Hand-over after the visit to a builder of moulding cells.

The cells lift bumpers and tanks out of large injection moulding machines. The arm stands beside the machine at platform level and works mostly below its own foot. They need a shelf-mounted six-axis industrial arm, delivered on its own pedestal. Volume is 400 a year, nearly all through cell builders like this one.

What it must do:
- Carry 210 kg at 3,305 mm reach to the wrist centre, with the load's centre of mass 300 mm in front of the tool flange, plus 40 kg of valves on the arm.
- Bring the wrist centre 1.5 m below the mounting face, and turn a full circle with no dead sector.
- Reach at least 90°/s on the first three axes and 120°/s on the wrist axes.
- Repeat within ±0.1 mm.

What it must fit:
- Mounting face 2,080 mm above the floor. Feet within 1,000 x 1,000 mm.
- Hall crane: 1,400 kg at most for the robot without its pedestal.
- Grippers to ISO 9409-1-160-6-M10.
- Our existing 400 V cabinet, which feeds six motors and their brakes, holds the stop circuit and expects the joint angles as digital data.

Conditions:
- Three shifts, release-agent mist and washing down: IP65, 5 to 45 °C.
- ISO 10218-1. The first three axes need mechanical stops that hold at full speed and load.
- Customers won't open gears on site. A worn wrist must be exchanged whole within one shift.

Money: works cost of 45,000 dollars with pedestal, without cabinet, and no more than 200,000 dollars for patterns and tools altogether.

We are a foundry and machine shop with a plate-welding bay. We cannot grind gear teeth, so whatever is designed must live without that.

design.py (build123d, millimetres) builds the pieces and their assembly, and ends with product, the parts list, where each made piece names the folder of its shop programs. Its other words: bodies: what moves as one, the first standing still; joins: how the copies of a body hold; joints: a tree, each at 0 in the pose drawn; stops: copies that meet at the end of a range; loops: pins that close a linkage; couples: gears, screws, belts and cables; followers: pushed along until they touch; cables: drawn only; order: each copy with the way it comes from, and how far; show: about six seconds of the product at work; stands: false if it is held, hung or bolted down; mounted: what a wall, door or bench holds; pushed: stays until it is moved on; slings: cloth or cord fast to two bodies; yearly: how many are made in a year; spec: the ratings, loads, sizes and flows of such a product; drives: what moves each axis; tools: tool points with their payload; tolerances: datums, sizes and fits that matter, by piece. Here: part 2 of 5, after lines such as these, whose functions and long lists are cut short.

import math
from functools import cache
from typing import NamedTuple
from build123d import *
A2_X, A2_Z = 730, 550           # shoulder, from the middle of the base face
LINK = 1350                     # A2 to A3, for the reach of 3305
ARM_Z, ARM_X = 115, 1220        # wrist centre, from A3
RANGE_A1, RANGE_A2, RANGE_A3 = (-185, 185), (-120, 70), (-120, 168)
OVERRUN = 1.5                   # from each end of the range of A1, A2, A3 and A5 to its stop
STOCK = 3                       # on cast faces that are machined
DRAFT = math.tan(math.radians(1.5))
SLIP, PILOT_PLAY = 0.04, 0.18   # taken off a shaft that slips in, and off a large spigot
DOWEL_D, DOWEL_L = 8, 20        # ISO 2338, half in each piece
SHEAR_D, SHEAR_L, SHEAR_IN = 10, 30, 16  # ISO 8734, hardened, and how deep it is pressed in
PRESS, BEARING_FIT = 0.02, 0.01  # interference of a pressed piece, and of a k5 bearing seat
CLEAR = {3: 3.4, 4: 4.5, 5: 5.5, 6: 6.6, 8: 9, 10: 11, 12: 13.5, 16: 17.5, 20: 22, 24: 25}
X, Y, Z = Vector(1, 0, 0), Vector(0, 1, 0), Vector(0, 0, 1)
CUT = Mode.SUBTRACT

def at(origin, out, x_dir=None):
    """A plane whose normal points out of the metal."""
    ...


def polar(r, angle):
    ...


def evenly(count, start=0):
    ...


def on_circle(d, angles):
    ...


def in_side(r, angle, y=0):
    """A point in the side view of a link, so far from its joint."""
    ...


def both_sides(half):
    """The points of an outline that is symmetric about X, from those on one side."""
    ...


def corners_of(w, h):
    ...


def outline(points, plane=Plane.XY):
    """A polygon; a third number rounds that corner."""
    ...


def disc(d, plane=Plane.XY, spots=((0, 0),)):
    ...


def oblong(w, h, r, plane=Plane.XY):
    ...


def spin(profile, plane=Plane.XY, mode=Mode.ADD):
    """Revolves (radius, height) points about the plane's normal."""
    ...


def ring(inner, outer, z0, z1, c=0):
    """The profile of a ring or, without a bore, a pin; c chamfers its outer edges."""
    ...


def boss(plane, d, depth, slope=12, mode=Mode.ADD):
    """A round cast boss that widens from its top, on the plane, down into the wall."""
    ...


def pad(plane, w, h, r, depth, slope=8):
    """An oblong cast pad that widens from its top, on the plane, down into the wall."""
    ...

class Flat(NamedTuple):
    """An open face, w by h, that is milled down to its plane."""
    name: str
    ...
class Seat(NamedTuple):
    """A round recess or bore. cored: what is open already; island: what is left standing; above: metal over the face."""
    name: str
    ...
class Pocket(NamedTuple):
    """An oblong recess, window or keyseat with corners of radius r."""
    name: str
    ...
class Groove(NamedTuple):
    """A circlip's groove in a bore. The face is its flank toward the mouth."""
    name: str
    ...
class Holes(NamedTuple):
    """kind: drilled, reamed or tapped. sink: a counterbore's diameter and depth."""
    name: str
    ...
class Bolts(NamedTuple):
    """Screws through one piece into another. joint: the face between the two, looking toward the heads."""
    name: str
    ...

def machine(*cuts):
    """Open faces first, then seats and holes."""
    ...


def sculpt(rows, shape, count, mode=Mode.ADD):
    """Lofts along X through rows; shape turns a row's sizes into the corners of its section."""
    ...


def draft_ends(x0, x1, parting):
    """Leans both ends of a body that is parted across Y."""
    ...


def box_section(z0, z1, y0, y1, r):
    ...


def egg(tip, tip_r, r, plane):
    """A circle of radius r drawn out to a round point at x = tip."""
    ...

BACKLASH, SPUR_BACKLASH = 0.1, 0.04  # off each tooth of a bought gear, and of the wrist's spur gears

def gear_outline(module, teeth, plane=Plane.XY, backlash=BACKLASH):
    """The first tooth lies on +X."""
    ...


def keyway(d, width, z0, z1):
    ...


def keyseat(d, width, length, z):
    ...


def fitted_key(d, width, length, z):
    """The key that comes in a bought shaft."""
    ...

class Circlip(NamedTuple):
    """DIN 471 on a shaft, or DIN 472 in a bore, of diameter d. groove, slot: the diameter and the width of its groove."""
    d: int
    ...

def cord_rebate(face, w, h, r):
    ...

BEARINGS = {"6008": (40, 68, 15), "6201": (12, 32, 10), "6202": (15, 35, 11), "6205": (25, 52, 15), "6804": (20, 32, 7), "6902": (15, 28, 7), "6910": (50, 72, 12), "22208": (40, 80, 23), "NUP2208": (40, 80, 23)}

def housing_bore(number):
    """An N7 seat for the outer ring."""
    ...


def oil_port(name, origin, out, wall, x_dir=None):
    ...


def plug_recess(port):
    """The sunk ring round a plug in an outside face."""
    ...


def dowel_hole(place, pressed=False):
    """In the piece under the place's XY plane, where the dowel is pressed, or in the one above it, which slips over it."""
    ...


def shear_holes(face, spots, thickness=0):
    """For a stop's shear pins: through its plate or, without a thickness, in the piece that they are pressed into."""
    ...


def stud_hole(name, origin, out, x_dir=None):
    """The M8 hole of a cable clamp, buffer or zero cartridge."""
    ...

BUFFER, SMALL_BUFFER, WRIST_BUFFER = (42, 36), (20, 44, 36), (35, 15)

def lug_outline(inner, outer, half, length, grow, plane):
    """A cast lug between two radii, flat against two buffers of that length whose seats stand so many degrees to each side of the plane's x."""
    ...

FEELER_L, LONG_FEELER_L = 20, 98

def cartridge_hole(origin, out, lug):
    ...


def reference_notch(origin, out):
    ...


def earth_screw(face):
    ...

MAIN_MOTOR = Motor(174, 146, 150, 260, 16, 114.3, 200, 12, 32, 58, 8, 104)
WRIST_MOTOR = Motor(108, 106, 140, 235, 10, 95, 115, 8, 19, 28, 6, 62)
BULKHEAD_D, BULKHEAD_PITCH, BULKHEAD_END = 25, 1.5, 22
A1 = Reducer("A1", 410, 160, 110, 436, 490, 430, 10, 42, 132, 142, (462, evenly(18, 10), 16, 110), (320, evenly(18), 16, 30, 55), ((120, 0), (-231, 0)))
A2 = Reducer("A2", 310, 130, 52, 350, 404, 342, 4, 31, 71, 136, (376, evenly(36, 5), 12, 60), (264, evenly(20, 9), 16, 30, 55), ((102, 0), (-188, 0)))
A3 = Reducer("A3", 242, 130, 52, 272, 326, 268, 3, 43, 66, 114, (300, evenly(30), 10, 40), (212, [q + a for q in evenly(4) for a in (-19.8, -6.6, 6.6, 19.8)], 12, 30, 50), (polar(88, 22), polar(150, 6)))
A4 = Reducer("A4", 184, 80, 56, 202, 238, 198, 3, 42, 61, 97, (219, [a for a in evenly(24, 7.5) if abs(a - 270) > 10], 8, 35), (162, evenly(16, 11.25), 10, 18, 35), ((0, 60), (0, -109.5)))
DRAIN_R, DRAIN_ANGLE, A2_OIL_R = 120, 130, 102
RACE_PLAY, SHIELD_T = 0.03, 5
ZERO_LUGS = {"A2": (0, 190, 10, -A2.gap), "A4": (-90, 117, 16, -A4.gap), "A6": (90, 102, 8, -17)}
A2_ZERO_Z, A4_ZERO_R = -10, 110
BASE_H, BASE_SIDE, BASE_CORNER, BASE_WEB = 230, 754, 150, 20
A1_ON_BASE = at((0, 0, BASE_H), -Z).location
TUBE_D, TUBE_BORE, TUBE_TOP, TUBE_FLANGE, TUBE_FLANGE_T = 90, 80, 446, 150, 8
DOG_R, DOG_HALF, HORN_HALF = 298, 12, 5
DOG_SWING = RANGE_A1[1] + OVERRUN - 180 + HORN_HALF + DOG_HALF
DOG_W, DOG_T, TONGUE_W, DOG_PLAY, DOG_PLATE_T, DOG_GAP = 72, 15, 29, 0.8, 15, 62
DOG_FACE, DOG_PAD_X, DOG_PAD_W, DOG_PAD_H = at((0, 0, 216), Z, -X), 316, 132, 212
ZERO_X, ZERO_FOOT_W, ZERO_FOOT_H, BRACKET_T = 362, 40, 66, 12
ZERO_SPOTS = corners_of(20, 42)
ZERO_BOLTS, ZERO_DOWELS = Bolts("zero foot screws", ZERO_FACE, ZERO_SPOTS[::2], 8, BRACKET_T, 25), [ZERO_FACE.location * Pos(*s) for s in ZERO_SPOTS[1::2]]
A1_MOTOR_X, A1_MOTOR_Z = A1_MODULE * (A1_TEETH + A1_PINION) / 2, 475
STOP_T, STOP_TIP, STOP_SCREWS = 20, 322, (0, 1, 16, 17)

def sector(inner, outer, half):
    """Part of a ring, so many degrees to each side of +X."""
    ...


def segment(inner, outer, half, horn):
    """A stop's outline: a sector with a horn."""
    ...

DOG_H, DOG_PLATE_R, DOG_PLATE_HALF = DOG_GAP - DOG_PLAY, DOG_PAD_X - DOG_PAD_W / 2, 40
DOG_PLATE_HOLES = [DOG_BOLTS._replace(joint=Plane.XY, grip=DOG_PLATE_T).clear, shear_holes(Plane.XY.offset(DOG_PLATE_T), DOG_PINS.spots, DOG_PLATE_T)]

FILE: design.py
def make_crash_element():
    """Fills the wedge between the two dogs."""
    side = [Vector(DOG_R + s * DOG_W / 2, -DOG_T).rotate(Axis.Z, DOG_HALF) for s in (-1, 1)]
    with BuildPart() as block:
        extrude(outline(both_sides([(p.X, p.Y) for p in side])), 29, both=True)
    return block.part


def dog_plate_blank():
    back, notch, slot = DOG_PAD_X + DOG_PAD_W / 2, ZERO_FOOT_H / 2 + 1.5, TONGUE_W / 2 + DOG_PLAY
    edge = [(ZERO_X - ZERO_FOOT_W / 2 - 1.5, notch, 3), (back, notch, 3), (back, 100, 20), (*polar(336, DOG_PLATE_HALF), 10)]
    with BuildSketch() as blank:
        add(outline(both_sides([*edge, polar(DOG_PLATE_R - 20, DOG_PLATE_HALF)])))
        Circle(DOG_PLATE_R, mode=CUT)
        add(sector(DOG_R - slot, DOG_R + slot, DOG_HALF + DOG_SWING), mode=CUT)
    return blank.sketch


def make_dog_plate():
    with BuildPart() as plate:
        extrude(dog_plate_blank(), DOG_PLATE_T)
        machine(*DOG_PLATE_HOLES)
    return plate.part


A1_ZERO_R, BRACKET_H, BRACKET_BACK, BRACKET_FRONT = 272, 134, ZERO_X + ZERO_FOOT_W / 2 - 2, ZERO_X - ZERO_FOOT_W / 2 + 2  # it reaches over the dog plates to the A1 cartridge
ZERO_BRACKET = [(BRACKET_FRONT, 0), (BRACKET_BACK, 0), (BRACKET_BACK, BRACKET_H, 25), (A1_ZERO_R - 14, BRACKET_H, 4), (A1_ZERO_R - 14, BRACKET_H - 18, 4), (BRACKET_FRONT, BRACKET_H - 32, 15)]
A1_NOTCH = reference_notch((A1_ZERO_R, BRACKET_H, BRACKET_T / 2), Y)
ZERO_FOOT_HOLES = [ZERO_BOLTS._replace(joint=Plane.XY).clear, Holes("dowel holes", Plane.XY.offset(BRACKET_T), ZERO_SPOTS[1::2], DOWEL_D, BRACKET_T, "reamed", True)]


def make_zero_bracket():
    with BuildPart() as bracket:
        extrude(outline(ZERO_BRACKET), BRACKET_T)
        machine(A1_NOTCH)
    return bracket.part


def zero_foot_blank():
    return oblong(ZERO_FOOT_W, ZERO_FOOT_H, 3)


def make_zero_foot():
    with BuildPart() as foot:
        extrude(zero_foot_blank(), BRACKET_T)
        machine(*ZERO_FOOT_HOLES)
    return foot.part


# ---------------------------------------------------------------- Rotating column: origin on the base face
COLUMN_Z = BASE_H + A1.seat
SHOULDER_R, A2_Y = 200, -24
A2_ON_COLUMN = at((A2_X, A2_Y, A2_Z), Y).location
A2_MOTOR_Y = A2_Y + A2.output[3]
A2_MOTOR = at((A2_X, A2_MOTOR_Y, A2_Z), -Y, Z).location
A1_MOTOR = at((A1_MOTOR_X, 0, A1_MOTOR_Z), -Z, -Y).location
PIVOT_X, BALANCER_Y, PIVOT_D, PIVOT_FACE, PIVOT_IN = -333, -222, 40, -193, 70
# x, bottom, top, right, left, top blend, underside chamfer
COLUMN = [(-396, 535, 567, -150, 12, 8, 6), (-384, 508, 592, -160, 20, 16, 10), (-333, 468, 614, -166, 45, 28, 16), (-250, 420, 622, -160, 95, 36, 20), (-120, 384, 636, -146, 165, 44, 14), (60, 376, 660, -134, 198, 52, 12),
          (230, 378, 694, -112, 203, 58, 34), (380, 384, 724, -66, 201, 58, 48), (500, 382, 742, -32, 194, 50, 42), (620, 362, 750, -20, 178, 36, 24),
          *[(A2_X + dx, A2_Z - dz, A2_Z + dz, -20, round(160 - 0.22 * dx), 18, 12 * dz / SHOULDER_R + 2) for dx, dz in (polar(SHOULDER_R, a) for a in (90, 72, 54, 36, 20, 7))]]
COLUMN_ROOM = [(-368, 516, 584, -144, 10, 14), (-310, 474, 598, -147, 36, 20), (-240, 438, 606, -144, 78, 26), (-120, 425, 620, -132, 140, 36), (60, 425, 644, -120, 174, 44), (230, 425, 678, -98, 180, 50), (380, 425, 706, -42, 178, 54), (500, 420, 722, 2, 168, 50),
               (600, 400, 726, A2_MOTOR_Y + STOCK + 1, 150, 36), (680, 392, 716, A2_MOTOR_Y + STOCK + 1, 132, 30)]
TURNTABLE = [(0, COLUMN_Z - STOCK), (A1.flange / 2, COLUMN_Z - STOCK), (A1.flange / 2, 400), (225, 416, 60), (150, 462), (0, 462)]
POCKET_R, POCKET_TIP = 162, -248
HATCH = at((85, 0, 560), Z), 370, 190, 40       # the opening over A1 and its motor
OUTLET = at((-190, 0, 470), -X), 110, 66, 32    # where the harness leaves the tail
COLUMN_BOSSES = at((210, 212, 520), Y), corners_of(108, 108)
SHOULDER_PAD = Plane(Pos(A2_X, 56, A2_Z) * at(in_side(222, -72), in_side(1, -72), Y).location * Rot(0, 2, 0))
BOX_FACE = at((-283, -34, 631), Z)
BOX_BOLTS = Bolts("box screws", BOX_FACE, [(-45, 0), (45, 0)], 6, 5, 16)
COLUMN_CLAMPS = [stud_hole("cable clamp", (*polar(250, a), 410), (*polar(1, a), 0), (*polar(1, a + 90), 0)) for a in (-135, -90)]
COLUMN_CLAMPS.append(stud_hole("cable clamp", (270, -250, 410), -Y))
RISER_CLAMP = stud_hole("cable clamp", (-80, 0, 485), Z)
A1_CARTRIDGE = cartridge_hole((*polar(A1_ZERO_R, 145), 384), Z, 19)
A2_CARTRIDGE = cartridge_hole((A2_X, A2_Y + A2_ZERO_Z, A2_Z + ZERO_LUGS["A2"][1] + FEELER_L + 2), Z, 14)
PIVOT_FLOOR, PIVOT_BOSS, PIVOT_FLOAT = PIVOT_IN + 12, PIVOT_IN + 36, 0.2
CAP_SPOTS = [(0, -11), (0, 11)]
TUBE_SEAL = TUBE_D, 110, 12
GEAR_ROOM, GEAR_ROOM_Z, COLUMN_FLOOR, MOTOR_CORE = 364, 404, 425, 106
COLUMN_PORTS = [oil_port("A1 filler", (-60, -66, COLUMN_FLOOR), Z, COLUMN_FLOOR - GEAR_ROOM_Z + 1),
                *[oil_port("A2 oil port", (A2_X, A2_MOTOR_Y, A2_Z + z), Y, A2.output[3]) for z in (A2_OIL_R, -A2_OIL_R)]]
COLUMN_EARTH = earth_screw(at((-60, 66, COLUMN_FLOOR), Z))
# Loaded, the arm carries 6.5 kJ about A2. A buffer takes that by crushing to 9, with 520 kN at the end, which bends this lug's root to 238 MPa
A2_LUG_ANGLE, A2_LUG_HALF, A2_LUG_R = 200, 18.5, (216, 284)
A2_LUG = [(-100, -1), (-52, 1), (-16, 14)]  # y, and how far it has widened there
# The robot is lifted, folded up, on three swivel eyebolts M20 of 1.2 t each, which stand round its centre of gravity
LIFTING_THREADS = [Holes("lifting thread", at(p, Z), [(0, 0)], 20, depth, "tapped", depth > 32, (44, 0), STOCK + 2) for p, depth in (((700, 96, 762), 32), ((-50, 120, 668), 56), ((330, -125, 640), 46))]
COLUMN_CUTS = [Seat("A1 face", at((0, 0, COLUMN_Z), -Z), A1.flange + 6, 0, GEAR_ROOM, 0, above=STOCK + 1),
               Seat("A1 pilot", at((0, 0, COLUMN_Z), -Z), A1.body, A1.length - A1.seat + 1, GEAR_ROOM),
               Seat("tube bore", at((0, 0, GEAR_ROOM_Z), -Z), 100, 36, 84, 0, above=2),
               Seat("tube seal seat", at((0, 0, GEAR_ROOM_Z), -Z), TUBE_SEAL[1], TUBE_SEAL[2] + 2, 100, 0, above=2),
               A1.case_bolts.placed(A1_ON_BASE).tapped,
               Pocket("A1 motor face", at((A1_MOTOR_X, 0, A1_MOTOR_Z), Z), 184, 184, 32, 0, STOCK + 1),
               Seat("A1 motor pilot", at((A1_MOTOR_X, 0, A1_MOTOR_Z), Z), MAIN_MOTOR.pilot, 6, 76),
               MAIN_MOTOR.bolts(A1_MOTOR).tapped,
               Pocket("box face", BOX_FACE, 150, 90, 12, 0, STOCK + 1), BOX_BOLTS.tapped,
               Seat("A2 face", at((A2_X, A2_Y, A2_Z), -Y), 356, 0, MOTOR_CORE, 0, above=STOCK + 2),
               Seat("A2 motor pilot", at((A2_X, A2_Y, A2_Z), -Y), MAIN_MOTOR.pilot, A2.output[3], MOTOR_CORE, 0),
               Seat("A2 pilot", at((A2_X, A2_Y, A2_Z), -Y), A2.spigot, 6, MAIN_MOTOR.pilot),
               A2.output_bolts.placed(A2_ON_COLUMN).clear._replace(face=at((A2_X, A2_Y, A2_Z), -Y)),
               Seat("pivot face", at((PIVOT_X, PIVOT_FACE, A2_Z), -Y), 90, 0, 0, 0, above=STOCK + 1),
               Seat("pivot bore", at((PIVOT_X, PIVOT_FACE, A2_Z), -Y), PIVOT_D, PIVOT_IN + PIVOT_FLOAT, PIVOT_D - 6),
               Holes("cap threads", at((PIVOT_X, PIVOT_FACE + PIVOT_FLOOR, A2_Z), -Y), CAP_SPOTS, 10, PIVOT_BOSS - PIVOT_FLOOR, "tapped", True, above=1),
               dowel_hole(A1_ON_BASE * A1.dowels[1]), dowel_hole(A2_ON_COLUMN * A2.dowels[0], True),
               Seat("A2 motor face", at((A2_X, A2_MOTOR_Y, A2_Z), Y), 294, 0, MOTOR_CORE, 0, above=STOCK + 2),
               MAIN_MOTOR.short_threads(A2_MOTOR),
               Holes("accessory threads", *COLUMN_BOSSES, 12, 14, "tapped", above=1), *COLUMN_PORTS, COLUMN_EARTH.tapped._replace(above=1), *LIFTING_THREADS]
# Vents above and drains below, which also hold the casting on the mill
TAIL_VENTS, NECK_VENTS = [(-250, -120), (-250, 40)], [(440, 0), (440, 130)]
COLUMN_DRAINS = [Holes("vents", Plane.XY.offset(z), spots, 8, 70, through=True) for z, spots in ((640, TAIL_VENTS), (760, NECK_VENTS))]
COLUMN_DRAINS.append(Holes("drains", at((0, 0, 370), -Z), [(x, -y) for x, y in TAIL_VENTS + NECK_VENTS], 8, 100, through=True))
DRIFT_HOLES = [Holes("drift hole", at((PIVOT_X, y, A2_Z), Y), [(0, 0)], 8, depth, through=True) for y, depth in ((60, 80), (-80, 34))]  # to drive the pivot pin out
COLUMN_JIG = [*COLUMN_CLAMPS, RISER_CLAMP, A1_CARTRIDGE, A2_CARTRIDGE, *COLUMN_DRAINS, *DRIFT_HOLES]


def column_section(z0, z1, right, left, top_blend, chamfer):
    """Parted at y = 0."""
    crown = (z1 - z0) / 34
    lean = min(DRAFT * 1.5 * left, (z1 - z0) / 8)
    return [(0, z1, 0), (right, z1 + DRAFT * 1.3 * right, 10), (right, z0 - DRAFT * 1.3 * right, 10), (0, z0, 0), (0.55 * left, z0 + 0.55 * lean, 30),
            (left - crown, z0 + lean + chamfer, 8), (left, (z0 + z1) / 2 + chamfer / 4, 200), (left - crown, z1 - lean, top_blend)]


@cache
def column_skin():
    with BuildPart() as skin:
        sculpt(COLUMN, column_section, 44)
        draft_ends(COLUMN[0][0] + 0.5, COLUMN[-1][0] - 0.5, 0)
        spin(TURNTABLE)
        boss(at((A2_X, A2_Y - STOCK, A2_Z), -Y), 340, 16, 3)
        boss(at((PIVOT_X, PIVOT_FACE - STOCK, A2_Z), -Y), 78, 45, 10)
        pad(BOX_FACE.offset(STOCK), 130, 70, 10, 30)
        shoulder, tail, side = [hole.face.offset(STOCK) for hole in LIFTING_THREADS]
        boss(shoulder, 42, 30, 20)
        pad(tail, 76, 42, 8, 50, 4)
        pad(at(side.origin - Y * 24 - Z * 21, -Y), 46, 42, 8, 78, 2)
        for spot in COLUMN_BOSSES[1]:
            boss(COLUMN_BOSSES[0].shift_origin(COLUMN_BOSSES[0].from_local_coords(spot)), 26, 26, 25)
        for lug in COLUMN_CLAMPS[:2]:
            loft([oblong(42, 20, 10, lug.face), oblong(52, 30, 15, Plane(lug.face.origin + Y * 70, lug.face.x_dir, lug.face.z_dir))])
        pad(at((*polar(258, 145), 384), Z, (*polar(1, 145), 0)), 58, 30, 14, 19, 2)
        pad(COLUMN_CLAMPS[2].face, 40, 26, 10, 170, 5)
        pad(at((A2_X, A2_CARTRIDGE.face.origin.Y - 12, A2_CARTRIDGE.face.origin.Z - 7), -Y), 28, 13, 4, 46, 1)
        pad(SHOULDER_PAD, 124, 60, 16, 36, 30)
        loft([lug_outline(*A2_LUG_R, A2_LUG_HALF, BUFFER[1], grow, at((A2_X, y, A2_Z), -Y, in_side(1, A2_LUG_ANGLE))) for y, grow in A2_LUG], ruled=True)
    return skin.part


@cache
def column_core():
    with BuildPart() as core:
        sculpt(COLUMN_ROOM, box_section, 24)
        extrude(egg(POCKET_TIP, 30, POCKET_R, at((A2_X, A2_MOTOR_Y + STOCK, A2_Z), Y)), 260)
        extrude(oblong(*HATCH[1:], HATCH[0]), 200)
        extrude(oblong(*OUTLET[1:], OUTLET[0]), 250)
        extrude(outline([(-256, 418), (-256, 468), (-400, 468), (-400, 432)], Plane.XZ), OUTLET[1] / 2 + 1, both=True)  # blunts the lip under the harness
        with BuildPart(mode=CUT):
            extrude(oblong(180, 180, 32, at((A1_MOTOR_X, 0, A1_MOTOR_Z + STOCK), Z)), -70)
            extrude(disc(76, at((PIVOT_X, PIVOT_FACE, A2_Z), -Y)), -PIVOT_BOSS)
            boss(RISER_CLAMP.face, 26, 64, 6)
        for spot, d in (((A1_MOTOR_X, 0), 76), ((0, 0), 84)):
            extrude(disc(d, at((*spot, COLUMN_Z), Z)), 140)
        extrude(disc(GEAR_ROOM, Plane.XY.offset(GEAR_ROOM_Z)), -80)
        extrude(disc(MOTOR_CORE, at((A2_X, -70, A2_Z), Y)), 100)
        extrude(disc(PIVOT_D - 6, at((PIVOT_X, PIVOT_FACE + PIVOT_FLOOR, A2_Z), -Y)), PIVOT_FLOOR + 29)
    return core.part


def make_column():
    with BuildPart() as column:
        add(column_skin())
        add(column_core(), mode=CUT)
        machine(*COLUMN_CUTS, *COLUMN_JIG)
    return column.part


# ---------------------------------------------------------------- Link arm: A2 at the origin, A3 on +X, its back toward +Z
LINK_PARTING, HEAD_R = -245, 166
A3_Y = -104
A2_ON_LINK, A3_ON_LINK = at((0, A2_Y, 0), Y).location, at((LINK, A3_Y, 0), Y).location
FOOT_FACE, HEAD_FACE = A2_Y - A2.seat, A3_Y - A3.seat
DISC_Y, HEAD_FLOOR = -187, -236
HEEL_X, HEEL_Z, HEEL_R, HEEL_GAP, HEEL_PLAY = 10, 200, 57, 58, 1  # the play, on each side, is for the cast fork
# x, front, back, inner ridge, inner edge, outer edge, outer ridge, ridge height, groove's half width, groove's depth
LINK_ROWS = [(-75, -196, 240, -150, -164, -275, -300, -36, 12, -2), (0, -208, 260, -135, -156, -328, -366, -36, 12, -2), (50, -206, 244, -122, -150, -346, -384, -35, 12, -2), (130, -197, 184, -108, -150, -368, -394, -34, 14, -2),
             (215, -185, 133, -112, -168, -381, -398, -32, 32, 3), (340, -171, 128, -172, -212, -387, -409, -25, 34, 9), (620, -146, 126, -197, -227, -390, -416, -9, 30, 8), (860, -125, 122, -198, -226, -386, -408, 0, 26, 7),
             (1050, -114, 120, -192, -220, -372, -388, 4, 21, 4), (1150, -124, 128, -188, -214, -352, -374, 4, 10, -2), (1250, -151, 152, -186, -208, -324, -356, 2, 8, -2),
             *[(LINK + dx, -dz, dz, -190 - dx / 16, -205, -296 + dx / 6, -332 + dx / 3, 0, dz / 20, -dz / 100) for dx, dz in (polar(HEAD_R, a) for a in (90, 70, 50, 30, 9))]]
# x, front, back, inner side, outer edge, outer ridge
LINK_ROOM = [(-30, -176, 120, -191, -296, -338), (50, -184, 120, -191, -332, -366), (130, -176, 118, -191, -354, -377), (215, -166, 114, -194, -368, -378), (340, -153, 110, -218, -374, -386), (620, -128, 108, -230, -377, -393),
             (860, -107, 104, -230, -373, -386), (1050, -97, 102, -228, -359, -370), (1150, -104, 108, -232, -340, -360), (1250, -112, 112, -239, -314, -340), (1330, -100, 100, -239, -290, -320)]
ARCH = [(-150, -260), (-66, -212), (-6, -184), (34, -112), (46, 0), (18, 100)]
WINDOW_R, WINDOW_TIP, WINDOW_X = 114, -168, LINK + 22
LINK_PADS = [at((215, -404, -32), -Y, Z), at((1075, -389, 4), -Y, Z)]
LINK_BOSSES = at((640, -420, -8), -Y), corners_of(170, 158)
HEEL = at((HEEL_X, BALANCER_Y, HEEL_Z), -Y, (*polar(1, -50)[:1], 0, polar(1, -50)[1]))
HEEL_PLATE_Y, HEEL_PIN_END, HEEL_PLATE_T = -314, -172, 8
HEEL_SEAT = HEEL.offset(BALANCER_Y - HEEL_PLATE_Y)
HEEL_BOLTS = Bolts("heel plate screws", HEEL_SEAT, [(-32, 0), (32, 0)], 8, HEEL_PLATE_T, 25)
HEEL_PIN_BOLTS = HEEL_BOLTS._replace(spots=[(-10, 0), (10, 0)])
BUFFER_R, BUFFER_Y = 248, -76
# Angle, and the way that it looks; the second, for A2 at -120
BUFFER_SEATS = ((A2_LUG_ANGLE + A2_LUG_HALF + RANGE_A2[1] + OVERRUN - 360, -1), (A2_LUG_ANGLE - A2_LUG_HALF + RANGE_A2[0] - OVERRUN, 1))
BUFFER_HOLES = [stud_hole("buffer thread", in_side(BUFFER_R, a, BUFFER_Y), in_side(1, a + 90 * s), Y) for a, s in BUFFER_SEATS]
A3_ZERO_R, A3_ZERO_ANGLE, A3_LUG_Y = 190, -52, -146
A3_CARTRIDGE = cartridge_hole(X * LINK + in_side(A3_ZERO_R, A3_ZERO_ANGLE, A3_LUG_Y - LONG_FEELER_L - 2), -Y, 18)
FEELER_WAY = Holes("feeler way", at(X * LINK + in_side(A3_ZERO_R, A3_ZERO_ANGLE, A3_LUG_Y - 3), Y), [(0, 0)], 9, LONG_FEELER_L - 18, above=1, point=118)
LINK_EARTH = earth_screw(at((10, DISC_Y, 40), -Y))
GUIDE_BOLTS = Bolts("guide screws", at((-12, DISC_Y - 8, -36), -Y), [(0, -30), (0, 30)], 8, 10, 20)
LINK_PORTS = [oil_port("A3 oil port", (LINK + x, HEAD_FLOOR, z), -Y, 16) for x, z in on_circle(190, (30, 150))]

LINK_CUTS = [Seat("A2 face", at((0, FOOT_FACE, 0), Y), 412, 0, 332, 0, above=STOCK + 7),
             Seat("A2 pilot", at((0, FOOT_FACE, 0), Y), A2.body, A2.length - A2.seat + SHIELD_T + 2, 332),
             A2.case_bolts.placed(A2_ON_LINK).tapped,
             Seat("A3 face", at((LINK, HEAD_FACE, 0), Y), 334, 0, 258, 0, above=STOCK + 1),
             Seat("A3 pilot", at((LINK, HEAD_FACE, 0), Y), A3.body, A3.length - A3.seat + 2, 258),
             A3.case_bolts.placed(A3_ON_LINK).tapped,
             dowel_hole(A2_ON_LINK * A2.dowels[1]), dowel_hole(A3_ON_LINK * A3.dowels[1]),
             Pocket("heel plate recess", HEEL_SEAT, 104, 60, 30, 0, STOCK + 1),
             Seat("heel pin bore", HEEL_SEAT, PIVOT_D, HEEL_PIN_END - HEEL_PLATE_Y + 1, PIVOT_D - STOCK),
             HEEL_BOLTS.tapped,
             *[Holes("bracket threads", p, [(-15, 0), (15, 0)], 8, 10, "tapped", above=1) for p in LINK_PADS],
             Holes("accessory threads", *LINK_BOSSES, 12, 16, "tapped", above=1), *LINK_PORTS]
# The bracket threads go on through both walls as drains, and hold the casting on the mill
LINK_DRAINS = [Holes("drains", p, [(-15, 0), (15, 0)], 6.8, 44, through=True, above=1) for p in LINK_PADS]
LINK_DRAINS += [h._replace(face=at((h.face.origin.X, y, h.face.origin.Z), Y, Z), depth=depth) for h, y, depth in zip(LINK_DRAINS, (-111, -186), (89, 55))]
LINK_JIG = [*BUFFER_HOLES, FEELER_WAY, A3_CARTRIDGE, LINK_EARTH.tapped._replace(above=1), GUIDE_BOLTS.tapped._replace(above=1), *LINK_DRAINS]


def link_section(front, back, inner, inner_edge, outer_edge, outer, ridge, groove, depth):
    outer_lean, inner_lean = (back - front) / 36 + (LINK_PARTING - outer_edge) / 20, (back - front) / 40
    return [(LINK_PARTING, back, 0), (outer_edge, back - outer_lean, 14), (outer, ridge + groove, 2), (outer + depth, ridge, 2), (outer, ridge - groove, 2), (outer_edge, front + outer_lean, 14),
            (LINK_PARTING, front, 0), (inner_edge, front + inner_lean, 10), (inner, ridge, 14), (inner_edge, back - inner_lean, 10)]


def link_room_section(front, back, inner, outer_edge, outer):
    middle = (front + back) / 2
    return [(inner - 3, back, 14), (outer_edge, back - 8, 14), (outer, middle, 40), (outer_edge, front + 8, 14), (inner - 3, front, 14), (inner, middle, 40)]


def arch_outline(plane):
    """What lies under the foot's arch and round the heel's tip."""
    tip = [(HEEL_X + dx, HEEL_Z + dz) for dx, dz in (polar(HEEL_R, a) for a in (228, 170, 112))]
    with BuildSketch(plane) as sketch:
        with BuildLine():
            Spline(*ARCH[1:], tip[0])
            ThreePointArc(*tip)
            Polyline(tip[2], (tip[2][0] + 40, tip[2][1] + 24), (ARCH[0][0], tip[2][1] + 24), ARCH[0], ARCH[1])
        make_face()
    return sketch.sketch


def heel_slot():
    """Its floor is cut back for the neck of the rod's eye, with the link arm down on its crushed buffer"""
    return outline([(-80, 60), (HEEL_X + 10, 100), (HEEL_X + 28, 139), (HEEL_X + 66, 150, 20), (HEEL_X + 76, 232, 20), (HEEL_X + 110, 290), (-80, 290)], at((0, BALANCER_Y + HEEL_GAP / 2 + HEEL_PLAY, 0), -Y))


@cache
def link_skin():
    with BuildPart() as skin:
        sculpt(LINK_ROWS, link_section, 52)
        draft_ends(ARCH[0][0], LINK_ROWS[-1][0] - 0.5, LINK_PARTING)
        extrude(arch_outline(at((0, -90, 0), -Y)), 330, mode=CUT)
        spin([(0, FOOT_FACE + STOCK), (201, FOOT_FACE + STOCK), (202.5, -156, 20), (172, DISC_Y, 14), (0, DISC_Y)], at((0, 0, 0), Y))
        spin([(0, HEAD_FACE + STOCK), (161.5, HEAD_FACE + STOCK), (163, LINK_PARTING), (0, LINK_PARTING)], at((LINK, 0, 0), Y))
        for plane in LINK_PADS:
            pad(plane, 128, 36, 12, 30, 12)
        for spot in LINK_BOSSES[1]:
            boss(LINK_BOSSES[0].shift_origin(LINK_BOSSES[0].from_local_coords(spot)), 24, 34, 22)
        horn = [(0, [(22, 20, 14), (22, -22, 14), (-30, -58), (-62, -58), (-20, 20, 8)]), (110, [(-24, -32, 4), (-24, -44, 4), (-50, -62), (-62, -62), (-46, -32, 3)])]
        for hole, (_, s) in zip(BUFFER_HOLES, BUFFER_SEATS):
            loft([outline([(u, -s * v, *r) for u, v, *r in p], hole.face.offset(-k)) for k, p in horn])
        extrude(disc(416, at((0, FOOT_FACE + STOCK, 0), Y)), 60, mode=CUT)
        pad(at(A3_CARTRIDGE.face.origin - in_side(12, A3_ZERO_ANGLE), -Y, in_side(1, A3_ZERO_ANGLE)), 62, 38, 18, 56, -2)
        boss(FEELER_WAY.face, 24, 44, 3)
        pad(at((-164, DISC_Y + 6, -128), -Y, (0.6, 0, -0.8)), 56, 34, 8, 50, 4)  # the lug for an optional A2 stop
        pad(GUIDE_BOLTS.joint, 26, 90, 10, 16)
    return skin.part


@cache
def link_core():
    with BuildPart() as core:
        sculpt(LINK_ROOM, link_room_section, 30)
        extrude(oblong(40, 110, 10, GUIDE_BOLTS.joint), -16, mode=CUT)
        extrude(egg(WINDOW_TIP, 22, WINDOW_R, at((WINDOW_X, HEAD_FLOOR, 0), -Y)), 190)
        extrude(heel_slot(), HEEL_GAP + 2 * HEEL_PLAY)
        extrude(disc(PIVOT_D - STOCK, HEEL.offset(BALANCER_Y - HEEL_PIN_END + 1)), 190)
        extrude(oblong(106, 62, 31, HEEL_SEAT.offset(STOCK)), 70)
    return core.part


def link_wells():
    """The cast hollows for the two reducers."""
    with BuildPart() as wells:
        for x, d, y0, y1 in ((0, 332, FOOT_FACE, A2_Y - A2.length - SHIELD_T - 4), (LINK, 258, HEAD_FACE, A3_Y - A3.length - 4)):
            spin([(0, y1), (d / 2, y1), (d / 2 + 2.5, y0 + 20), (0, y0 + 20)], at((x, 0, 0), Y))
    return wells.part


def make_link_arm():
    with BuildPart() as link:
        add(link_skin())
        add(link_core(), mode=CUT)
        add(link_wells(), mode=CUT)
        machine(*LINK_CUTS, *LINK_JIG)
    return link.part


def heel_plate_blank():
    with BuildSketch() as blank:
        add(outline([(70, 0, 18), (0, 36, 60), (-70, 0, 18), (0, -36, 60)]))
        with Locations(*HEEL_BOLTS.spots, *HEEL_PIN_BOLTS.spots):
            Circle(CLEAR[HEEL_BOLTS.size] / 2, mode=CUT)
    return blank.sketch


def make_heel_plate():
    with BuildPart() as plate:
        extrude(heel_plate_blank(), HEEL_PLATE_T)
    return plate.part


GUIDE_CLAMP = Holes("clamp thread", Plane.XY.offset(GUIDE_BOLTS.grip), [(66, 0)], 8, GUIDE_BOLTS.grip, "tapped", True)


def guide_blank():
    with BuildSketch() as blank:
        add(outline([(-14, -44, 8), (84, -44, 8), (84, 44, 8), (-14, 44, 8)]))
        with Locations(*GUIDE_BOLTS.spots):
            Circle(CLEAR[GUIDE_BOLTS.size] / 2, mode=CUT)
    return blank.sketch


def make_cable_guide():
    with BuildPart() as guide:
        extrude(guide_blank(), GUIDE_BOLTS.grip)
        machine(GUIDE_CLAMP)
    return guide.part


# The A3 stop lies under nine of the case's screws. The arm's lug crushes one of its buffers, with 215 kN at the end, which takes the fully loaded arm's 2.85 kJ.
# Four shear pins key it to the case; the drive's peak gives 65 kN at the buffer
A3_STOP_SCREWS, A3_STOP_ANGLE, A3_STOP_HALF, A3_LUG_ANGLE = range(10, 19), 168, 12.5, 36
A3_LUG_HALF = 180 - (RANGE_A3[1] - RANGE_A3[0]) / 2 - OVERRUN - A3_STOP_HALF
A3_STOP_BOLTS = A3.case_bolts.only(A3_STOP_SCREWS).through(STOP_T, 60)
A3_STOP_PLACE = Rot(0, 0, A3_STOP_ANGLE) * Pos(0, 0, -A3.top)
A3_STOP_PINS = shear_holes(Plane(A3_STOP_PLACE), both_sides(on_circle(A3.case[0], (30, 42))))
A3_BUFFER_HOLES = [stud_hole("buffer thread", (*polar(A3_ZERO_R, s * A3_STOP_HALF), STOP_T / 2), (*polar(1, s * (A3_STOP_HALF + 90)), 0), Z) for s in (1, -1)]
A3_PIN_HOLES = Holes("shear pins", Plane.XY.offset(STOP_T), A3_STOP_PINS.spots, SHEAR_D + 0.3, STOP_T, through=True)  # clear, since the reducer comes with its own holes
A3_STOP_CUTS = [A3_STOP_BOLTS.placed(A3_STOP_PLACE.inverse()).clear._replace(depth=STOP_T), A3_PIN_HOLES, *A3_BUFFER_HOLES]


def a3_stop_blank():
    return segment(A3.nose / 2 + 2, A3.flange / 2, 53, [polar(150, -A3_STOP_HALF), (*polar(216, -A3_STOP_HALF), 3), (196, -10, 20)])


def make_a3_stop():
    with BuildPart() as stop:
        extrude(a3_stop_blank(), STOP_T)
        machine(*A3_STOP_CUTS)
    return stop.part


# ---------------------------------------------------------------- Arm: A3 at the origin
ARM_REAR, ARM_SEAM, ARM_FRONT, ARM_R, HUB_R, ARM_SPIGOT = -150, 678, 664, 122, 136, 234
A3_ON_ARM = at((0, A3_Y, 0), Y).location
A3_MOTOR_Y = A3_Y + A3.output[3]
A3_MOTOR = at((0, A3_MOTOR_Y, 0), -Y, -X).location
WRIST_MODULE, PINION_TEETH, WHEEL_TEETH = 2, 20, 60
SHAFT_R = WRIST_MODULE * (PINION_TEETH + WHEEL_TEETH) / 2
SHAFT_SPOTS = on_circle(2 * SHAFT_R, (135, 45))     # A4, A5


def on_arm(x, spot=(0, 0), out=X):
    """A plane across the A4 line."""
    return at((x, spot[0], ARM_Z + spot[1]), out, Y)


REAR_MOTORS = [on_arm(ARM_REAR, s).location * Rot(0, 0, 180) for s in SHAFT_SPOTS]
A6_MOTOR = on_arm(ARM_FRONT).location * Rot(0, 0, 45)
HOUSING_WALL, A4_X = 741, 887
A4_ON_ARM = on_arm(A4_X).location
HOUSING_FRONT = A4_X - A4.seat
# Four short screws, over the pinions, hold the A4 reducer on the wrist housing. The other eighteen pass dry through both into the arm, and their heads bear on the reducer's steel flange:
# at 22 kN each they carry 5.2 kN m by friction. The joint is closed with flange sealant
A4_SHORT = (2, 3, 8, 9)
A4_BOLTS = A4.case_bolts.only(A4_SHORT).placed(A4_ON_ARM)
HOUSING_BOLTS = Bolts("wrist screws", on_arm(ARM_FRONT), A4.case_bolts.without(A4_SHORT).spots, 8, A4_X - A4.top - ARM_FRONT, 200)
HOUSING_DOWEL = on_arm(ARM_FRONT, A4.pins[1], -X).location
# Each drive shaft runs in a tube that is glued into both end walls. It keeps the A6 leads off the shaft, and carries the shaft's loose hub within 1.5 of its line until the motor plugs in
GUARD_D, GUARD_WALL, GUARD_PLAY, GUARD_REAR, GUARD_FRONT = 48, 1.5, 0.2, ARM_REAR + 7, ARM_FRONT - 4
GUARD_TUBE = ring(GUARD_D - 2 * GUARD_WALL, GUARD_D, 0, GUARD_FRONT - GUARD_REAR)
A6_MOTOR_WAY, SHAFT_WAY, REAR_WALL, FRONT_WALL = 160, GUARD_D - 2 * STOCK, 24, 34
# x, bottom, top, half width, upper chamfer, lower chamfer, blend
ARM = [(ARM_REAR - STOCK, 104, 246, 121, 16, 20, 8), (-90, 98, 236, 116, 22, 28, 10), (0, 80, 230, 110, 34, 42, 12), (100, 30, 228, 108, 46, 60, 12), (190, 4, 229, 108, 52, 68, 12), (350, -1, 232, 112, 60, 72, 13),
       (540, -4, 234, 118, 66, 72, 20), (ARM_SEAM - 14, -5, 235, 120, 70, 70, 60)]
ARM_WALL = 11
ARM_ROOM = [(ARM_REAR + REAR_WALL, 118, 228, 106, 14, 18, 10), *[(x, z0 + ARM_WALL + 2, z1 - ARM_WALL, w - ARM_WALL, a - 5, b - 5, r + 6) for x, z0, z1, w, a, b, r in ARM[1:-1]], (ARM_FRONT - FRONT_WALL, 7, 223, 108, 63, 63, 50)]
MOTOR_WELL = 246
ENTRY_FACE, ENTRY_W, ENTRY_H, ENTRY_T = at((215, 114, 122), Y), 120, 76, 8
ENTRY_BOLTS = Bolts("entry plate screws", ENTRY_FACE, corners_of(ENTRY_W - 18, ENTRY_H - 18), 6, ENTRY_T, 20)
ENTRY_REBATE = cord_rebate(ENTRY_FACE, ENTRY_W - 28, ENTRY_H - 24, 16)
ARM_CLAMPS = [stud_hole("cable clamp", (258, -116, 150), -Y, Z), stud_hole("cable clamp", (262, 0, -6), -Z, Y)]
FLANK_CLAMP, ARM_EARTH = stud_hole("cable clamp", (10, 120, 152), Y), earth_screw(at((222, -100, 44), -Y, (-0.8, 0, 0.6)))
ARM_PORT = oil_port("A3 oil port", in_side(HUB_R - 2, -58, -88), in_side(1, -58), 11, Y)._replace(through=False, above=3)
CLAMP_BACKING = 25
ARM_JIG = [*ARM_CLAMPS, FLANK_CLAMP, ARM_EARTH.tapped._replace(above=1), plug_recess(ARM_PORT), Holes("oil way", ARM_PORT.face, [(0, 0)], 8, HUB_R - MAIN_MOTOR.pilot / 2, through=True, above=3), ARM_PORT]
ARM_PADS = [at((370, -119, 135), -Y), at((355, -78, 24), (0, -0.7071, -0.7071))]
ARM_BOSSES = [at((x, 108, 186), Y) for x in (270, 430)]
ARM_NOTCHES, NOTCH_X = (-122, -58, 64, 116), 600
# Radius and half outline, at the floor and at the mouth
NOTCH = (108, [(-4, -4), (22, -14)]), (132, [(-52, -8), (30, -30)])
NOTCH_BACKING = (100, [(-10, -10), (40, -28)]), (124, [(-58, -14), (40, -42)])
ARM_CUTS = [Seat("A3 face", at((0, A3_Y, 0), -Y), 276, 0, MOTOR_CORE, 0, above=STOCK + 7),
            Seat("A3 motor pilot", at((0, A3_Y, 0), -Y), MAIN_MOTOR.pilot, A3.output[3], MOTOR_CORE, 0),
            Seat("A3 pilot", at((0, A3_Y, 0), -Y), A3.spigot, 6, MAIN_MOTOR.pilot),
            A3.output_bolts.placed(A3_ON_ARM).clear._replace(face=at((0, A3_Y, 0), -Y)),
            Holes("bracket threads", ARM_PADS[0], [(-20, 0), (20, 0)], 8, 8, "tapped", above=1),
            Seat("A3 motor face", at((0, A3_MOTOR_Y, 0), Y), MOTOR_WELL - 6, 0, MOTOR_CORE, 0, above=STOCK + 1),
            MAIN_MOTOR.short_threads(A3_MOTOR),
            Pocket("entry face", ENTRY_FACE, ENTRY_W + 10, ENTRY_H + 10, 12, 0, STOCK + 1), ENTRY_REBATE, ENTRY_BOLTS.tapped,
            *[Holes("accessory thread", p, [(0, 0)], 12, 12, "tapped", above=1) for p in ARM_BOSSES],
            Flat("motor face", on_arm(ARM_REAR, (0, 60), -X), 250, 150, STOCK + 2),
            *[Seat("wrist motor pilot", on_arm(ARM_REAR, s, -X), WRIST_MOTOR.pilot, 6, SHAFT_WAY) for s in SHAFT_SPOTS],
            *[Seat("guard tube seat", on_arm(ARM_REAR + 6, s, -X), GUARD_D + GUARD_PLAY, REAR_WALL - 5, SHAFT_WAY) for s in SHAFT_SPOTS],
            *[WRIST_MOTOR.short_threads(m) for m in REAR_MOTORS],
            Seat("wrist face", on_arm(ARM_SEAM), 250, 0, A6_MOTOR_WAY, 0, above=STOCK + 2),
            Seat("wrist pilot", on_arm(ARM_SEAM), ARM_SPIGOT, ARM_SEAM - ARM_FRONT, A6_MOTOR_WAY),
            *[Seat("guard tube saddle", on_arm(ARM_FRONT, s), GUARD_D + GUARD_PLAY, FRONT_WALL + 1, SHAFT_WAY, 0) for s in SHAFT_SPOTS],
            HOUSING_BOLTS.tapped, dowel_hole(HOUSING_DOWEL), dowel_hole(A3_ON_ARM * A3.dowels[0]),
            reference_notch(in_side(A3_ZERO_R, A3_ZERO_ANGLE + 90, A3_LUG_Y), -Y)]

# Holes outside the O-rings, to hold the casting on the mill
ARM_CLAMPING = [Holes("clamping holes", at((0, A3_Y, 0), -Y), on_circle(170, evenly(4)), 6.8, A3.output[3], through=True, above=STOCK + 1)]
ARM_CLAMPING += [ARM_CLAMPING[0]._replace(face=at((0, y, 0), out), d=16, depth=5, through=False, point=118) for y, out in ((A3_Y, -Y), (A3_MOTOR_Y, Y))]
# Four more, inside the wrist motors' O-rings, take the studs that clamp it on end
ARM_STUDS = Holes("stud holes", on_arm(ARM_REAR, out=-X), [(s * (SHAFT_SPOTS[1][0] - u), -SHAFT_SPOTS[1][1] + v) for s in (1, -1) for u, v in on_circle(76, (-15, 45))], 6.8, 26, through=True, above=STOCK + 1)
ARM_CLAMPING += [ARM_STUDS, ARM_STUDS._replace(d=15, depth=11, through=False, point=118)]


def arm_section(z0, z1, half, upper, lower, r):
    """Parted at y = 0."""
    side = [(half - upper, z1 - DRAFT * (half - upper), r), (half, z1 - upper, r), (half, z0 + lower, r), (half - lower, z0 + DRAFT * (half - lower), r)]
    return [(0, z1, 0), *side, (0, z0, 0), *[(-y, z, b) for y, z, b in side[::-1]]]


def arm_notch(angle, sections):
    out = Vector(0, *polar(1, angle))
    with BuildPart() as notch:
        loft([outline(both_sides(half), at(Vector(NOTCH_X, 0, ARM_Z) + out * r, out, X)) for r, half in sections])
    return notch.part


@cache
def arm_skin():
    with BuildPart() as skin:
        sculpt(ARM, arm_section, 24)
        spin([(0, -50), (ARM_R - 12, -50), (ARM_R + 1, -12, 10), (ARM_R + 1, STOCK), (0, STOCK)], on_arm(ARM_SEAM))
        spin([(0, A3_Y - STOCK), (HUB_R - 3, A3_Y - STOCK), (HUB_R, -14, 6), (0, -14)], at((0, 0, 0), Y))
        loft([outline([(30, -122 + k), (130 - k, -10 + k, 170), (300 - 8 * k, 14 + 2 * k), (300 - 8 * k, 100), (30, 100)], at((0, y, 0), -Y)) for y, k in ((-16, 0), (-70, 5), (-99, 14))])
        pad(ENTRY_FACE.offset(STOCK), ENTRY_W, ENTRY_H, 8, 22)
        for plane in ARM_PADS:
            pad(plane, *((66, 20, 6, 16) if plane is ARM_PADS[0] else (44, 16, 6, 12, 47)))
        for plane in ARM_BOSSES:
            boss(plane, 24, 30, 18)
        for clamp in (*ARM_CLAMPS, FLANK_CLAMP):
            boss(clamp.face, 24, 18)
        boss(ARM_EARTH.joint, 20, 26)
        pad(at((234, 0, 256), Z), 24, 26, 8, 32, 10)
        pad(at((ARM_REAR + 14, 0, 258), Z), 20, 26, 8, 24, 10)
        reach = A3_ZERO_R - SMALL_BUFFER[1] / 2, A3_ZERO_R + SMALL_BUFFER[1] / 2  # this lug meets the A3 stop, and carries the reference notch
        loft([lug_outline(*reach, A3_LUG_HALF, SMALL_BUFFER[2], grow, at((0, y, 0), -Y, in_side(1, A3_LUG_ANGLE))) for y, grow in ((A3_LUG_Y, -0.5), (A3_LUG_Y + 46, 2))])
        for a in ARM_NOTCHES:
            add(arm_notch(a, NOTCH), mode=CUT)
    return skin.part


def arm_well():
    with BuildPart() as well:
        extrude(disc(MOTOR_WELL, at((0, A3_MOTOR_Y + STOCK, 0), Y)), 230)
        extrude(disc(MOTOR_CORE, at((0, A3_Y - 40, 0), Y)), 100)
    return well.part


@cache
def arm_core():
    with BuildPart() as core:
        sculpt(ARM_ROOM, arm_section, 20)
        extrude(disc(MOTOR_WELL + 2 * ARM_WALL, at((0, -130, 0), Y)), 260, mode=CUT)
        for a in ARM_NOTCHES:  # the wall follows each notch, and stays even
            add(arm_notch(a, NOTCH_BACKING), mode=CUT)
        extrude(disc(SHAFT_WAY, on_arm(ARM_REAR - 50), SHAFT_SPOTS), 90)
        extrude(disc(A6_MOTOR_WAY, on_arm(ARM_FRONT - 50)), 130)
        extrude(disc(18, ENTRY_FACE, ENTRY_BOLTS.spots), -23, mode=CUT)
        boss(at(in_side(A3_ZERO_R, A3_LUG_ANGLE, -86), Y), 84, 16, 30, CUT)  # backs the lug
        for clamp in (*ARM_CLAMPS, FLANK_CLAMP):  # these keep the studs' holes blind
            boss(clamp.face.offset(-CLAMP_BACKING).reverse(), 16, 12, 30, CUT)
        extrude(disc(GUARD_D + 5, on_arm(ARM_FRONT - FRONT_WALL), SHAFT_SPOTS), -86)
        extrude(disc(SHAFT_WAY, on_arm(ARM_FRONT - FRONT_WALL - 10), SHAFT_SPOTS), 124)
        extrude(oblong(ENTRY_W - 40, ENTRY_H - 36, 10, ENTRY_FACE.offset(30)), -60)
    return core.part


def make_arm():
    with BuildPart() as arm:
        add(arm_skin())
        add(arm_core(), mode=CUT)
        add(arm_well(), mode=CUT)
        machine(*ARM_CUTS, *ARM_JIG, *ARM_CLAMPING)
    return arm.part


ENTRY_SOCKETS = Holes("socket threads", Plane.XY.offset(ENTRY_T), [(-21, 0), (21, 0)], BULKHEAD_D, ENTRY_T, "tapped", True, fine=BULKHEAD_PITCH)


def entry_blank():
    with BuildSketch() as blank:
        RectangleRounded(ENTRY_W, ENTRY_H, 8)
        with Locations(*ENTRY_BOLTS.spots):
            Circle(CLEAR[ENTRY_BOLTS.size] / 2, mode=CUT)
    return blank.sketch


def make_entry_plate():
    with BuildPart() as plate:
        extrude(entry_blank(), ENTRY_T)
        machine(ENTRY_SOCKETS)
    return plate.part


# ---------------------------------------------------------------- Wrist housing and drive shafts, in the arm's frame
A5_GEAR_X, A4_GEAR_X, WHEEL_W = 743, 765, 18
PINION_SHOULDER, GEAR_ROOM_R = HOUSING_WALL - 4, 95
HOUSING_PORTS = [oil_port("oil port", (x, 0, ARM_Z - 119), -Z, 26) for x in (748, 776)]
HOUSING_JIG = [*map(plug_recess, HOUSING_PORTS), *HOUSING_PORTS]
# A circlip on the shaft and one in the bore hold each pinion's bearings, of clearance C4, against their shoulders. The housing is warmed to take them, and at 70 C still grips by 0.014
PINION_SEAL, PINION_BEARING_X, WARM_FIT = (25, 52, 7), ARM_FRONT + 11, 0.04
PINION_CLIP, HOUSING_CLIP = Circlip(25, 1.2, 3, 23.9, 1.3), Circlip(52, 2, 4.7, 55, 2.15)
# The long screws' holes are drilled from both ends
HOUSING_WAYS = [Holes("wrist screws", on_arm(x, out=X * s), [(u, s * v) for u, v in HOUSING_BOLTS.spots], CLEAR[HOUSING_BOLTS.size], (HOUSING_FRONT - ARM_FRONT) / 2 + 1, point=118) for x, s in ((HOUSING_FRONT, 1), (ARM_FRONT, -1))]
HOUSING_RECESSES = [h._replace(name="clamping recesses", spots=[h.spots[k] for k in (0, 3, 4, 7, 11, 14)], d=16, depth=5, above=STOCK + 1) for h in HOUSING_WAYS]  # for screw heads on the mill
HOUSING_CUTS = [Flat("rear face", on_arm(ARM_FRONT, out=-X), 250, 250),
                Seat("spigot", on_arm(ARM_FRONT, out=-X), 276, ARM_SEAM - ARM_FRONT + 0.3, 0, 0, ARM_SPIGOT - PILOT_PLAY - 0.1),
                Seat("A6 motor pilot", on_arm(ARM_FRONT, out=-X), WRIST_MOTOR.pilot, 5, 50),
                *[Seat("pinion passage", on_arm(ARM_FRONT, s, -X), 46, HOUSING_WALL - ARM_FRONT + 1, 40, 0) for s in SHAFT_SPOTS],
                *[Seat("pinion bearing seat", on_arm(ARM_FRONT, s, -X), BEARINGS["6205"][1] - WARM_FIT, PINION_SHOULDER - ARM_FRONT, 46) for s in SHAFT_SPOTS],
                *[Groove("circlip groove", on_arm(PINION_BEARING_X - HOUSING_CLIP.slot, s, -X), HOUSING_CLIP.d, HOUSING_CLIP.groove, HOUSING_CLIP.slot) for s in SHAFT_SPOTS],
                WRIST_MOTOR.bolts(A6_MOTOR).tapped,
                Flat("reducer face", on_arm(HOUSING_FRONT), 250, 250),
                Seat("A4 pilot", on_arm(HOUSING_FRONT), A4.body, 40, 190),
                Seat("gear room floor", on_arm(HOUSING_WALL), 110, 0, 50, 0, above=2),
                Seat("A5 shaft bearing seat", on_arm(HOUSING_WALL), BEARINGS["6008"][1] + BEARING_FIT, BEARINGS["6008"][2] + 1, 50),  # H7: this bearing floats, 1 off the floor, and the neck's locates the shaft
                A4_BOLTS.tapped, dowel_hole(A4_ON_ARM * A4.dowels[1]), dowel_hole(HOUSING_DOWEL, True)]


def housing_skin():
    with BuildPart() as skin:
        spin([(0, ARM_FRONT - STOCK), (ARM_R + 0.5, ARM_FRONT - STOCK), (A4.flange / 2, HOUSING_FRONT + STOCK), (0, HOUSING_FRONT + STOCK)], on_arm(0))
    return skin.part


def housing_core():
    with BuildPart() as core:
        spin([(0, ARM_FRONT - 44), (25, ARM_FRONT - 44), (25, HOUSING_WALL), (GEAR_ROOM_R, HOUSING_WALL, 4), (GEAR_ROOM_R, 870), (0, 870)], on_arm(0))
        extrude(disc(50, on_arm(HOUSING_WALL), SHAFT_SPOTS), A4_GEAR_X + WHEEL_W + 6 - HOUSING_WALL)
        extrude(disc(40, on_arm(ARM_FRONT - 30), SHAFT_SPOTS), 110)
        web = [*on_circle(2 * GEAR_ROOM_R - 10, range(168, 373, 17)), *on_circle(84, range(372, 167, -34))]  # pockets that even out the rear wall
        for pocket in (outline(web, on_arm(HOUSING_WALL + 2)), disc(34, on_arm(HOUSING_WALL + 2), [(0, 58)])):
            extrude(pocket, ARM_FRONT + 37 - HOUSING_WALL - 2)
    return core.part


def make_wrist_housing():
    with BuildPart() as housing:
        add(housing_skin())
        add(housing_core(), mode=CUT)
        machine(*HOUSING_CUTS, *HOUSING_JIG, *HOUSING_WAYS, *HOUSING_RECESSES)
    return housing.part


# Backlash-free jaw couplings: each hub is keyed and clamped on its own shaft, and the halves then plug together. One at each end of a drive shaft takes up its misalignment
HUB_D, HUB_L, SPIDER_L, SPIDER_HUB, STUB_D, HUB_SLIT = 42, 17, 16, 22, WRIST_MOTOR.shaft, 1.5
HUB_BOLT = Bolts("hub screw", at((-15, -HUB_SLIT / 2, HUB_L / 2), Y), [(0, 0)], 5, 5, 14, 16)
PINION_STEP = ARM_FRONT - 4
PINION_REAR, DRIVE_SHAFT_REAR, A6_SHAFT_REAR = PINION_STEP - HUB_L, *[x + WRIST_MOTOR.shaft_l + SPIDER_L for x in (ARM_REAR, ARM_FRONT)]
DRIVE_SHAFT_L, DRIVE_SHAFT_D = PINION_REAR - SPIDER_L - DRIVE_SHAFT_REAR, 28  # it whirls at 6100 rpm, and runs at 3990


def jaws(angles, plane):
    """Sectors of 30 degrees round the spider's hub."""
    with BuildSketch(plane) as sketch:
        for a in angles:
            add(outline([polar(2, a), polar(HUB_D, a - 15), polar(HUB_D, a + 15)]))
        Circle(HUB_D / 2, mode=Mode.INTERSECT)
        Circle(SPIDER_HUB / 2, mode=CUT)
    return sketch.sketch


def make_coupling_hub():
    end = HUB_L + SPIDER_L - 2
    with BuildPart() as hub:
        spin(ring(STUB_D, HUB_D, 0, HUB_L))
        extrude(jaws(evenly(3, 30), Plane.XY.offset(HUB_L)), end - HUB_L)
        spin([(SPIDER_HUB / 2 - 1, end - 4), (SPIDER_HUB / 2 + 3, end), (0, end)], mode=CUT)
        extrude(oblong(HUB_D / 2, HUB_SLIT, 0, at((-HUB_D / 4 - 1, 0, 0), Z)), HUB_L, mode=CUT)
        keyway(STUB_D, WRIST_MOTOR.key, 0, HUB_L)
        machine(HUB_BOLT.clear, HUB_BOLT.tapped._replace(depth=HUB_D / 2, through=True))
    return hub.part


def make_spider():
    with BuildPart() as spider:
        extrude(disc(HUB_D), SPIDER_L / 2, both=True)
        extrude(jaws(evenly(6, 30), Plane.XY), SPIDER_L / 2, both=True, mode=CUT)
        extrude(disc(SPIDER_HUB - 6), SPIDER_L / 2, both=True, mode=CUT)
    return spider.part


def shaft(*steps, c=0.5):
    """The profile of a solid shaft from (diameter, from, to) steps, its ends chamfered."""
    points = [p for d, z0, z1 in steps for p in ((d / 2, z0), (d / 2, z1))]
    (r0, z0), (r1, z1) = points[0], points[-1]
    return [(0, z0), (r0 - c, z0), (r0, z0 + c), *points[1:-1], (r1, z1 - c), (r1 - c, z1), (0, z1)]


def hub_key(z):
    """In the stub of a coupling hub that begins at z."""
    return keyseat(STUB_D, WRIST_MOTOR.key, 14, z + HUB_L / 2)


DRIVE_SHAFT = shaft((STUB_D - SLIP, 0, HUB_L), (DRIVE_SHAFT_D, HUB_L, DRIVE_SHAFT_L - HUB_L), (STUB_D - SLIP, DRIVE_SHAFT_L - HUB_L, DRIVE_SHAFT_L))
DRIVE_SHAFT_KEYS = [hub_key(0), hub_key(DRIVE_SHAFT_L - HUB_L)]
PINION_KEY = hub_key(PINION_REAR)
PINION_TIP = WRIST_MODULE * (PINION_TEETH + 2)
PINION_JOURNALS = (25 + BEARING_FIT, PINION_STEP, PINION_BEARING_X - PINION_CLIP.slot), (25 + BEARING_FIT, PINION_BEARING_X, PINION_SHOULDER)


def pinion_profile(gear_x):
    return shaft((STUB_D - SLIP, PINION_REAR, PINION_STEP), PINION_JOURNALS[0], (PINION_CLIP.groove, PINION_JOURNALS[0][2], PINION_BEARING_X), PINION_JOURNALS[1], (31, PINION_SHOULDER, gear_x - 1), (PINION_TIP, gear_x - 1, gear_x + WHEEL_W + 1))

def make_pinion_shaft(gear_x):
    with BuildPart() as pinion:
        spin(pinion_profile(gear_x))
        with BuildPart(mode=CUT):
            extrude(disc(PINION_TIP + 4, Plane.XY.offset(gear_x - 1)), WHEEL_W + 2)
            extrude(gear_outline(WRIST_MODULE, PINION_TEETH, Plane.XY.offset(gear_x - 1), SPUR_BACKLASH), WHEEL_W + 2, mode=CUT)
        machine(PINION_KEY)
    return pinion.part


NECK_SEAL = (50, 72, 7)
PINION_SPACER = ring(25.2, 31, 0, PINION_SHOULDER - PINION_BEARING_X - 2 * BEARINGS["6205"][2], 0.5)


def gear_blank(teeth, bore, width, seat=0):
    """The teeth's ends are chamfered to slide into mesh. With seat: a shoulder between two bearings of that width."""
    tip, a = WRIST_MODULE * (teeth + 2) / 2, bore / 2
    shoulder = [(a, width - seat), (a - 2, width - seat), (a - 2, seat), (a, seat)] if seat else []
    return [(a, 0.5), (a + 0.5, 0), (tip - 1, 0), (tip, 1), (tip, width - 1), (tip - 1, width), (a + 0.5, width), (a, width - 0.5), *shoulder]


# The spur gears run at 8.4 and 11.2 m/s, so they are never quenched: they are hobbed to size, ISO 1328 grade 7, in tempered bar, whose flanks bear 770 MPa against 470 at rated torque and 690 at peak.
def make_gear(teeth, bore, width, key=0, seat=0):
    with BuildPart() as gear:
        spin(gear_blank(teeth, bore, width, seat))
        with BuildPart(mode=CUT):
            extrude(disc(WRIST_MODULE * (teeth + 4)), width)
            extrude(gear_outline(WRIST_MODULE, teeth, backlash=SPUR_BACKLASH), width, mode=CUT)
        if key:
            keyway(bore, key, 0, width)
    return gear.part


A4_WHEEL, A5_WHEEL = (WHEEL_TEETH, A4.bore - 2 * PRESS, WHEEL_W, 8), (WHEEL_TEETH, 40 - 2 * PRESS, WHEEL_W, 8)
WHEEL_RING = ring(40.1, 50, HOUSING_WALL, A5_GEAR_X)
MITRE_BACK, BEVEL_BACK = 36, 72     # from the wrist centre to the seats of the small and the large bevel gears
BEVEL_NOSE, BEVEL_TOE = MITRE_BACK + BEARINGS["6902"][2], 24  # and to the ends of the large ones' shafts, and to their toes
SHIM_T = 1  # behind each of the six lies a pack of shims, 0.5 to 1.5 in steps of 0.1, chosen by the measured seat for 0.05 to 0.1 of backlash
SMALL_SHIM, LARGE_SHIM = ring(15.1, 21, 0, SHIM_T), ring(40.1, 50, 0, SHIM_T)
TUBE_REAR, TUBE_FRONT, TUBE_OD, TUBE_ID = HOUSING_WALL - 15, ARM_X - BEVEL_NOSE, 44, 24
NECK_BEARING_X, A5_SEAT_D, TAIL_SEAT_R, TAIL_SEAT_END = ARM_X - BEVEL_BACK - 15, 40 + BEARING_FIT, housing_bore("6804") / 2, TUBE_REAR + BEARINGS["6804"][2]
A5_TUBE = [(TAIL_SEAT_R + 0.5, TUBE_REAR), (19.5, TUBE_REAR), (A5_SEAT_D / 2, TUBE_REAR + 0.5), (A5_SEAT_D / 2, A5_GEAR_X + WHEEL_W), (TUBE_OD / 2, A5_GEAR_X + WHEEL_W), (TUBE_OD / 2, NECK_BEARING_X), (A5_SEAT_D / 2, NECK_BEARING_X),
           (A5_SEAT_D / 2, TUBE_FRONT - 0.5), (19.5, TUBE_FRONT), (TUBE_ID / 2, TUBE_FRONT), (TUBE_ID / 2, TAIL_SEAT_END + 1), (14.5, TAIL_SEAT_END + 1), (14.5, TAIL_SEAT_END), (TAIL_SEAT_R, TAIL_SEAT_END), (TAIL_SEAT_R, TUBE_REAR + 0.5)]
TUBE_KEYS = [keyseat(40, 8, 16, z) for z in (A5_GEAR_X + WHEEL_W / 2 - 0.5, ARM_X - BEVEL_BACK + 13)]
A6_JOURNALS = (STUB_D - SLIP, A6_SHAFT_REAR, A6_SHAFT_REAR + HUB_L), (20 + BEARING_FIT, A6_SHAFT_REAR + HUB_L, TAIL_SEAT_END), (15 + BEARING_FIT, TUBE_FRONT, ARM_X - 17)
A6_SHAFT = shaft(*A6_JOURNALS[:2], (22, TAIL_SEAT_END, TUBE_FRONT - 4), (18, TUBE_FRONT - 4, TUBE_FRONT), A6_JOURNALS[2])
A6_SHAFT_KEYS = [hub_key(A6_SHAFT_REAR), keyseat(15, 5, 14, ARM_X - 27)]


def make_shaft(profile, cuts):
    with BuildPart() as part:
        spin(profile)
        machine(*cuts)
    return part.part


def make_a4_input():
    """The hollow input of the A4 reducer."""
    back = -A4.length
    with BuildPart() as sleeve:
        spin([(23, A4_GEAR_X - A4_X), (28, A4_GEAR_X - A4_X), (28, back - 7), (32, back - 7), (32, back - 5.05), (27.95, back - 5.05), (27.95, back + 0.05), (32, back + 0.05), (32, back + 0.8), (27.5, back + 0.8), (27.5, -10), (23, -10)])
        fitted_key(A4.bore, 8, 16, A4_GEAR_X - A4_X + WHEEL_W / 2)
    return sleeve.part
